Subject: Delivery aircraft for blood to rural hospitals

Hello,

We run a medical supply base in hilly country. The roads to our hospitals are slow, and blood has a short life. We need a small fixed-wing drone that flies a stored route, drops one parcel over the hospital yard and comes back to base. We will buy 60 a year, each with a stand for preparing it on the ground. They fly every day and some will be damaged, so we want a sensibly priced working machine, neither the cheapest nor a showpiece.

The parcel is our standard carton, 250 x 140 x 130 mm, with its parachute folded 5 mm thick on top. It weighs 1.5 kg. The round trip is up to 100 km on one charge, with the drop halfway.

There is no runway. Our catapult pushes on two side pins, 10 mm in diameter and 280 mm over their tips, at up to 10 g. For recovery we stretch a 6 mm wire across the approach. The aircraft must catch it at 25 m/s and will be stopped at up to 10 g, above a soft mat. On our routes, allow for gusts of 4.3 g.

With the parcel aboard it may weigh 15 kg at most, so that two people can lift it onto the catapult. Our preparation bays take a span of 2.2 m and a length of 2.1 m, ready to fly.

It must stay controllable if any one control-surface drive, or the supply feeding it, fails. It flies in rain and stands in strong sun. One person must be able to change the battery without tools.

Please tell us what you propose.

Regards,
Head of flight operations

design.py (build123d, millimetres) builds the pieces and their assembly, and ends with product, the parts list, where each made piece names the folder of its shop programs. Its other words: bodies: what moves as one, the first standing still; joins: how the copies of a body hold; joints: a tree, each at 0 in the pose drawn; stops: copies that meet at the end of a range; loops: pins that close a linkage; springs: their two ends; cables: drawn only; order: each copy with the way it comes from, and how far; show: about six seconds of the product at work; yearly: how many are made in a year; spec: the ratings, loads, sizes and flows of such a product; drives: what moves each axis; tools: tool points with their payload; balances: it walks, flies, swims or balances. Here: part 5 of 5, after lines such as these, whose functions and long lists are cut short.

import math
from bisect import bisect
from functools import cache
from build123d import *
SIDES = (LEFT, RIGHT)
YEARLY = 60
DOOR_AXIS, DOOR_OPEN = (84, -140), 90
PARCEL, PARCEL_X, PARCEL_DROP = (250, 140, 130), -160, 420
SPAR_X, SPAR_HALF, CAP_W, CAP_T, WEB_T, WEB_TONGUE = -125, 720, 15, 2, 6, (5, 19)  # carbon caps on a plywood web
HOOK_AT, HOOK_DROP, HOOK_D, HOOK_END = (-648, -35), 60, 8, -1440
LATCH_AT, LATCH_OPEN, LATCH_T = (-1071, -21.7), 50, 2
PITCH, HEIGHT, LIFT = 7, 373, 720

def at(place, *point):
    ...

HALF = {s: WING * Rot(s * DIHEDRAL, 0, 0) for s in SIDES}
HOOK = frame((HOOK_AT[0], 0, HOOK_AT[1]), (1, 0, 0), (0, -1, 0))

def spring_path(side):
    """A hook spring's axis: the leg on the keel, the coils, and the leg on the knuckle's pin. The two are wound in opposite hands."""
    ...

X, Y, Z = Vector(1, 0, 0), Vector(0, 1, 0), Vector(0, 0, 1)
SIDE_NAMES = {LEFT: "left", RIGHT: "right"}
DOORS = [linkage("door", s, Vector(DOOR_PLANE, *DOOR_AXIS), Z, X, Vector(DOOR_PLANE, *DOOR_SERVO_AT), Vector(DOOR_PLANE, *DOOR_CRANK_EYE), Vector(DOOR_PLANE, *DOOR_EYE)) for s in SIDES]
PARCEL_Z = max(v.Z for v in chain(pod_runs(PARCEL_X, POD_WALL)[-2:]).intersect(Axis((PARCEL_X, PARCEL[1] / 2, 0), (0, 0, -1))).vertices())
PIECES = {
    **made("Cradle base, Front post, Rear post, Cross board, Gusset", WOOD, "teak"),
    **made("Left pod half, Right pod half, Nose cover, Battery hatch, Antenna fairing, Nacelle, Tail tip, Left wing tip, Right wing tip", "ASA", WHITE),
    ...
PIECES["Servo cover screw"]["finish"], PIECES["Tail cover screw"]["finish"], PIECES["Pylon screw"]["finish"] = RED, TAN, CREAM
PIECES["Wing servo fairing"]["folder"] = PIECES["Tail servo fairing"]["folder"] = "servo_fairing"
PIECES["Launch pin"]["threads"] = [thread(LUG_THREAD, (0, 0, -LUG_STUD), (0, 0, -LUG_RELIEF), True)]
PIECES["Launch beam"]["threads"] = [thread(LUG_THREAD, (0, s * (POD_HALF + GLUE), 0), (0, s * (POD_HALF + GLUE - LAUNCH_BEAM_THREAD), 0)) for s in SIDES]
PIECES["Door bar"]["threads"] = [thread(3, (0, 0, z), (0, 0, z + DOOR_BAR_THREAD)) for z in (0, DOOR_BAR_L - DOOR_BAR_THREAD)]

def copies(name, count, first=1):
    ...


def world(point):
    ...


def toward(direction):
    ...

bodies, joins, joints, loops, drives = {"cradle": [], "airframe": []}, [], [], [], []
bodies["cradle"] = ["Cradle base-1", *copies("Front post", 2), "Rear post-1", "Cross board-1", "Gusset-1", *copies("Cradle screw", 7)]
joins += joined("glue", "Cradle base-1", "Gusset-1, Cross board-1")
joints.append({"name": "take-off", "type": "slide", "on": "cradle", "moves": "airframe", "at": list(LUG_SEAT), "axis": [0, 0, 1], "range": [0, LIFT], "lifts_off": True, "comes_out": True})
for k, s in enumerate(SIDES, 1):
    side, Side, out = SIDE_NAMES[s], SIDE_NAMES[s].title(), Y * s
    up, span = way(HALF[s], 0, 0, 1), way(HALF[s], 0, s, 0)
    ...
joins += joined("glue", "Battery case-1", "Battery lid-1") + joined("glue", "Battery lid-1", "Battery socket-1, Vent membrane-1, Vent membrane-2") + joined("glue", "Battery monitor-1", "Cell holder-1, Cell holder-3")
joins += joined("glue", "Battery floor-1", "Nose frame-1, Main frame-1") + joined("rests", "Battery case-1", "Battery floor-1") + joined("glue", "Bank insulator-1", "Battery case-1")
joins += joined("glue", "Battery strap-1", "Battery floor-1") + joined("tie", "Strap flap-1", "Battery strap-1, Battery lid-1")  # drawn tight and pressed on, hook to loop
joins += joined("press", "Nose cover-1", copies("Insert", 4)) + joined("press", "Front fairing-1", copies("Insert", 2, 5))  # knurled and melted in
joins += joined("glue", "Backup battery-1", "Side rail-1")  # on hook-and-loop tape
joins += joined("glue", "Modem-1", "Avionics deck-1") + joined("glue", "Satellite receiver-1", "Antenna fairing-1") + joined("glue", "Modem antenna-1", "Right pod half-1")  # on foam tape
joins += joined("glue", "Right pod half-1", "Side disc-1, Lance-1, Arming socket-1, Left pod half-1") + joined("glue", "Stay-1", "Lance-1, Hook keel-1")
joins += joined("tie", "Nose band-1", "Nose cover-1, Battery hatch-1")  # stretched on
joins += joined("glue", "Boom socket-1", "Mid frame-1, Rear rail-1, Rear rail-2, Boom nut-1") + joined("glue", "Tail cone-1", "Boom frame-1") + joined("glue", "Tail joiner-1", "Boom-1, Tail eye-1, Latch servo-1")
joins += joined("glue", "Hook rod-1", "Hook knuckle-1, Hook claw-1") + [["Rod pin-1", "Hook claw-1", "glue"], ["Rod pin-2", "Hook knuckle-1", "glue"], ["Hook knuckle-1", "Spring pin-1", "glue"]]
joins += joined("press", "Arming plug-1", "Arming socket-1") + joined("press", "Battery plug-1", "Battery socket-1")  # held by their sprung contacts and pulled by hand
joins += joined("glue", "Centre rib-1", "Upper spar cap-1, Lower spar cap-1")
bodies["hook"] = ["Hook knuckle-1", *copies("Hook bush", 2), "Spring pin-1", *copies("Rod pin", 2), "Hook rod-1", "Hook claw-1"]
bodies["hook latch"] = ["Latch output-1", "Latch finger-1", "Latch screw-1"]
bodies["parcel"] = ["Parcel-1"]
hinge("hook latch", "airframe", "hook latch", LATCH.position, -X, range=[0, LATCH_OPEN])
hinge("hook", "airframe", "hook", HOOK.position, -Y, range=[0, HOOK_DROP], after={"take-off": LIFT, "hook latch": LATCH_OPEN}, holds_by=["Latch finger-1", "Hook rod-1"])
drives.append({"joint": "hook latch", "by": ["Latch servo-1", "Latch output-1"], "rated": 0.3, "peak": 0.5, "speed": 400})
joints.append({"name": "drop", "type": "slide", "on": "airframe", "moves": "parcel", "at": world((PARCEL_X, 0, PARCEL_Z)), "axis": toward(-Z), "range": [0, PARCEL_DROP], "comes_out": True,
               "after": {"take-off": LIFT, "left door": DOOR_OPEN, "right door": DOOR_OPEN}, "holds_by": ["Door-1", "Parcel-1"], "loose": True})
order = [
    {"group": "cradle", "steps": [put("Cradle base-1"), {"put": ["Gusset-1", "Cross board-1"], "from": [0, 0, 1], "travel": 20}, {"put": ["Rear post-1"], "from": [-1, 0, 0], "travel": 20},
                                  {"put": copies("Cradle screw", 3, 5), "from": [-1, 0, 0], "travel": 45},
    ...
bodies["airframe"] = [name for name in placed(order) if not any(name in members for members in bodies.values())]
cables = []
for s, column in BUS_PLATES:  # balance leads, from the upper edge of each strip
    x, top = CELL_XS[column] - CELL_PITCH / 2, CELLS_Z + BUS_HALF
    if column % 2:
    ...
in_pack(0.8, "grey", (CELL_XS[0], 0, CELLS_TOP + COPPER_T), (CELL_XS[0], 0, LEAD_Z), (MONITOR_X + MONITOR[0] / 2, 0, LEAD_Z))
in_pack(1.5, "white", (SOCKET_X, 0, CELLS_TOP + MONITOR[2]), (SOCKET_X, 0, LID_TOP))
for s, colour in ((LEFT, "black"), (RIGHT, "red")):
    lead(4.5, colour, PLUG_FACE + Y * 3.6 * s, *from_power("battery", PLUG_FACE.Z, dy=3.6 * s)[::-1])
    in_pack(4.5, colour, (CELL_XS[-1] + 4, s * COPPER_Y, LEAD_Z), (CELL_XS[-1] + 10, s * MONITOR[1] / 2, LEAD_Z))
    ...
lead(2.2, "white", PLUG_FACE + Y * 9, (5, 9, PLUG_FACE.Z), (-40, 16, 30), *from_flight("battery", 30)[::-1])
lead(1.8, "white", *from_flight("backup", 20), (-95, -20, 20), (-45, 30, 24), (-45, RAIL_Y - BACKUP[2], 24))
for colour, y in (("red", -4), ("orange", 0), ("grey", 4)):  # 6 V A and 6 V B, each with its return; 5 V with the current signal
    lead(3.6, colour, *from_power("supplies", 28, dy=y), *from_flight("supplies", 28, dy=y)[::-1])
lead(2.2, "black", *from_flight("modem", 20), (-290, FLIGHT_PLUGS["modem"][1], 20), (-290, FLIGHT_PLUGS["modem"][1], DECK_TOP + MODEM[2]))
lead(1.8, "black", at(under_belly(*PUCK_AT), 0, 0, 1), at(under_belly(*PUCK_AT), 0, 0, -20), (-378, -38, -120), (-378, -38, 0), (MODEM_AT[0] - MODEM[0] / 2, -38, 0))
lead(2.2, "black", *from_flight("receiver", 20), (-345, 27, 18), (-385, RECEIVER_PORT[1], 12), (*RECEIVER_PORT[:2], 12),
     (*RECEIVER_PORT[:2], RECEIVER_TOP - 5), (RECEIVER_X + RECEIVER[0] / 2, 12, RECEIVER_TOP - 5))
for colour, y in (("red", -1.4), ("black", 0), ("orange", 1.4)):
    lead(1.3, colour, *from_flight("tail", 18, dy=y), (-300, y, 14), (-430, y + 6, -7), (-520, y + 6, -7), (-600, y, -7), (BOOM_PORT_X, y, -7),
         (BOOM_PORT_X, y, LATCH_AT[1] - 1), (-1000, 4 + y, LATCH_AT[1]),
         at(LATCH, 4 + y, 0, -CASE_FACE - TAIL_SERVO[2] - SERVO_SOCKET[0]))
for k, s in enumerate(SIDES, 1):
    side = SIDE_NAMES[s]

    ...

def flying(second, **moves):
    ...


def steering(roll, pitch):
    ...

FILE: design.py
product = {
    "name": "Fixed-wing blood delivery drone on its cradle",
    "yearly": YEARLY,
    "pieces": PIECES,
    "bodies": bodies,
    "joins": joins,
    "joints": joints,
    "loops": loops,
    "stops": [{"joint": "hook", "at": HOOK_DROP, "between": ["Hook knuckle-1", "Hook bumper-1"]}, {"joint": "hook", "at": 0, "between": ["Hook rod-1", "Tail joiner-1"]},
              *({"joint": link["name"], "at": 0, "between": [f"Door-{k}", "Bay liner-1"]} for k, link in enumerate(DOORS, 1))],
    "springs": [{"copy": f"{SIDE_NAMES[s].title()} hook spring-1", "from": ["airframe", world(at(HOOK, *(spring_path(s)[0] @ 0)))], "to": ["hook", world(at(HOOK, *(spring_path(s)[-1] @ 1)))]} for s in SIDES],
    "drives": drives,
    "tools": [{"on": "Bay frame-1", "at": world((PARCEL_X, 0, PARCEL_Z + PARCEL[2] / 2)), "payload_kg": 1.5}],
    "balances": True,
    "cables": cables,
    "order": order,
    "show": [
        {"move": {**flying(1), "take-off": LIFT}, "seconds": 1.2},
        {"move": {**flying(2), **steering(1, 1)}, "seconds": 0.7},
        {"move": {**flying(3), **steering(-1, -1)}, "seconds": 0.8},
        {"move": {**flying(4, left_door=DOOR_OPEN, right_door=DOOR_OPEN), **steering(0, 0)}, "seconds": 0.7},
        {"move": flying(5, drop=PARCEL_DROP), "seconds": 0.8},
        {"move": flying(6, left_door=0, right_door=0, hook_latch=LATCH_OPEN), "seconds": 0.7},
        {"move": flying(7, hook=HOOK_DROP), "seconds": 1},
    ],
    # 13 kg at launch less the parcel of 1.5 kg, and 3 kg estimated for the cradle
    "spec": {"grams": 14500, "volts": 43, "watts": 1400, "size": [None, 2000, None],
             "loads": [*({"on": name, "newtons": 675, "way": toward(X)} for name in copies("Launch pin", 2)),  # a launch at 10 g
                       {"on": "Hook claw-1", "newtons": 1200, "way": toward(-X), "at": world((HOOK_END - 24.5, 0, HOOK_AT[1]))},  # a catch at 10 g
                       *({"on": f"Spar web-{k}", "newtons": 290, "way": toward(Z), "at": world(at(HALF[s], SPAR_X, s * 440, 10))} for k, s in enumerate(SIDES, 1))]},  # a gust of 4.3 g
}
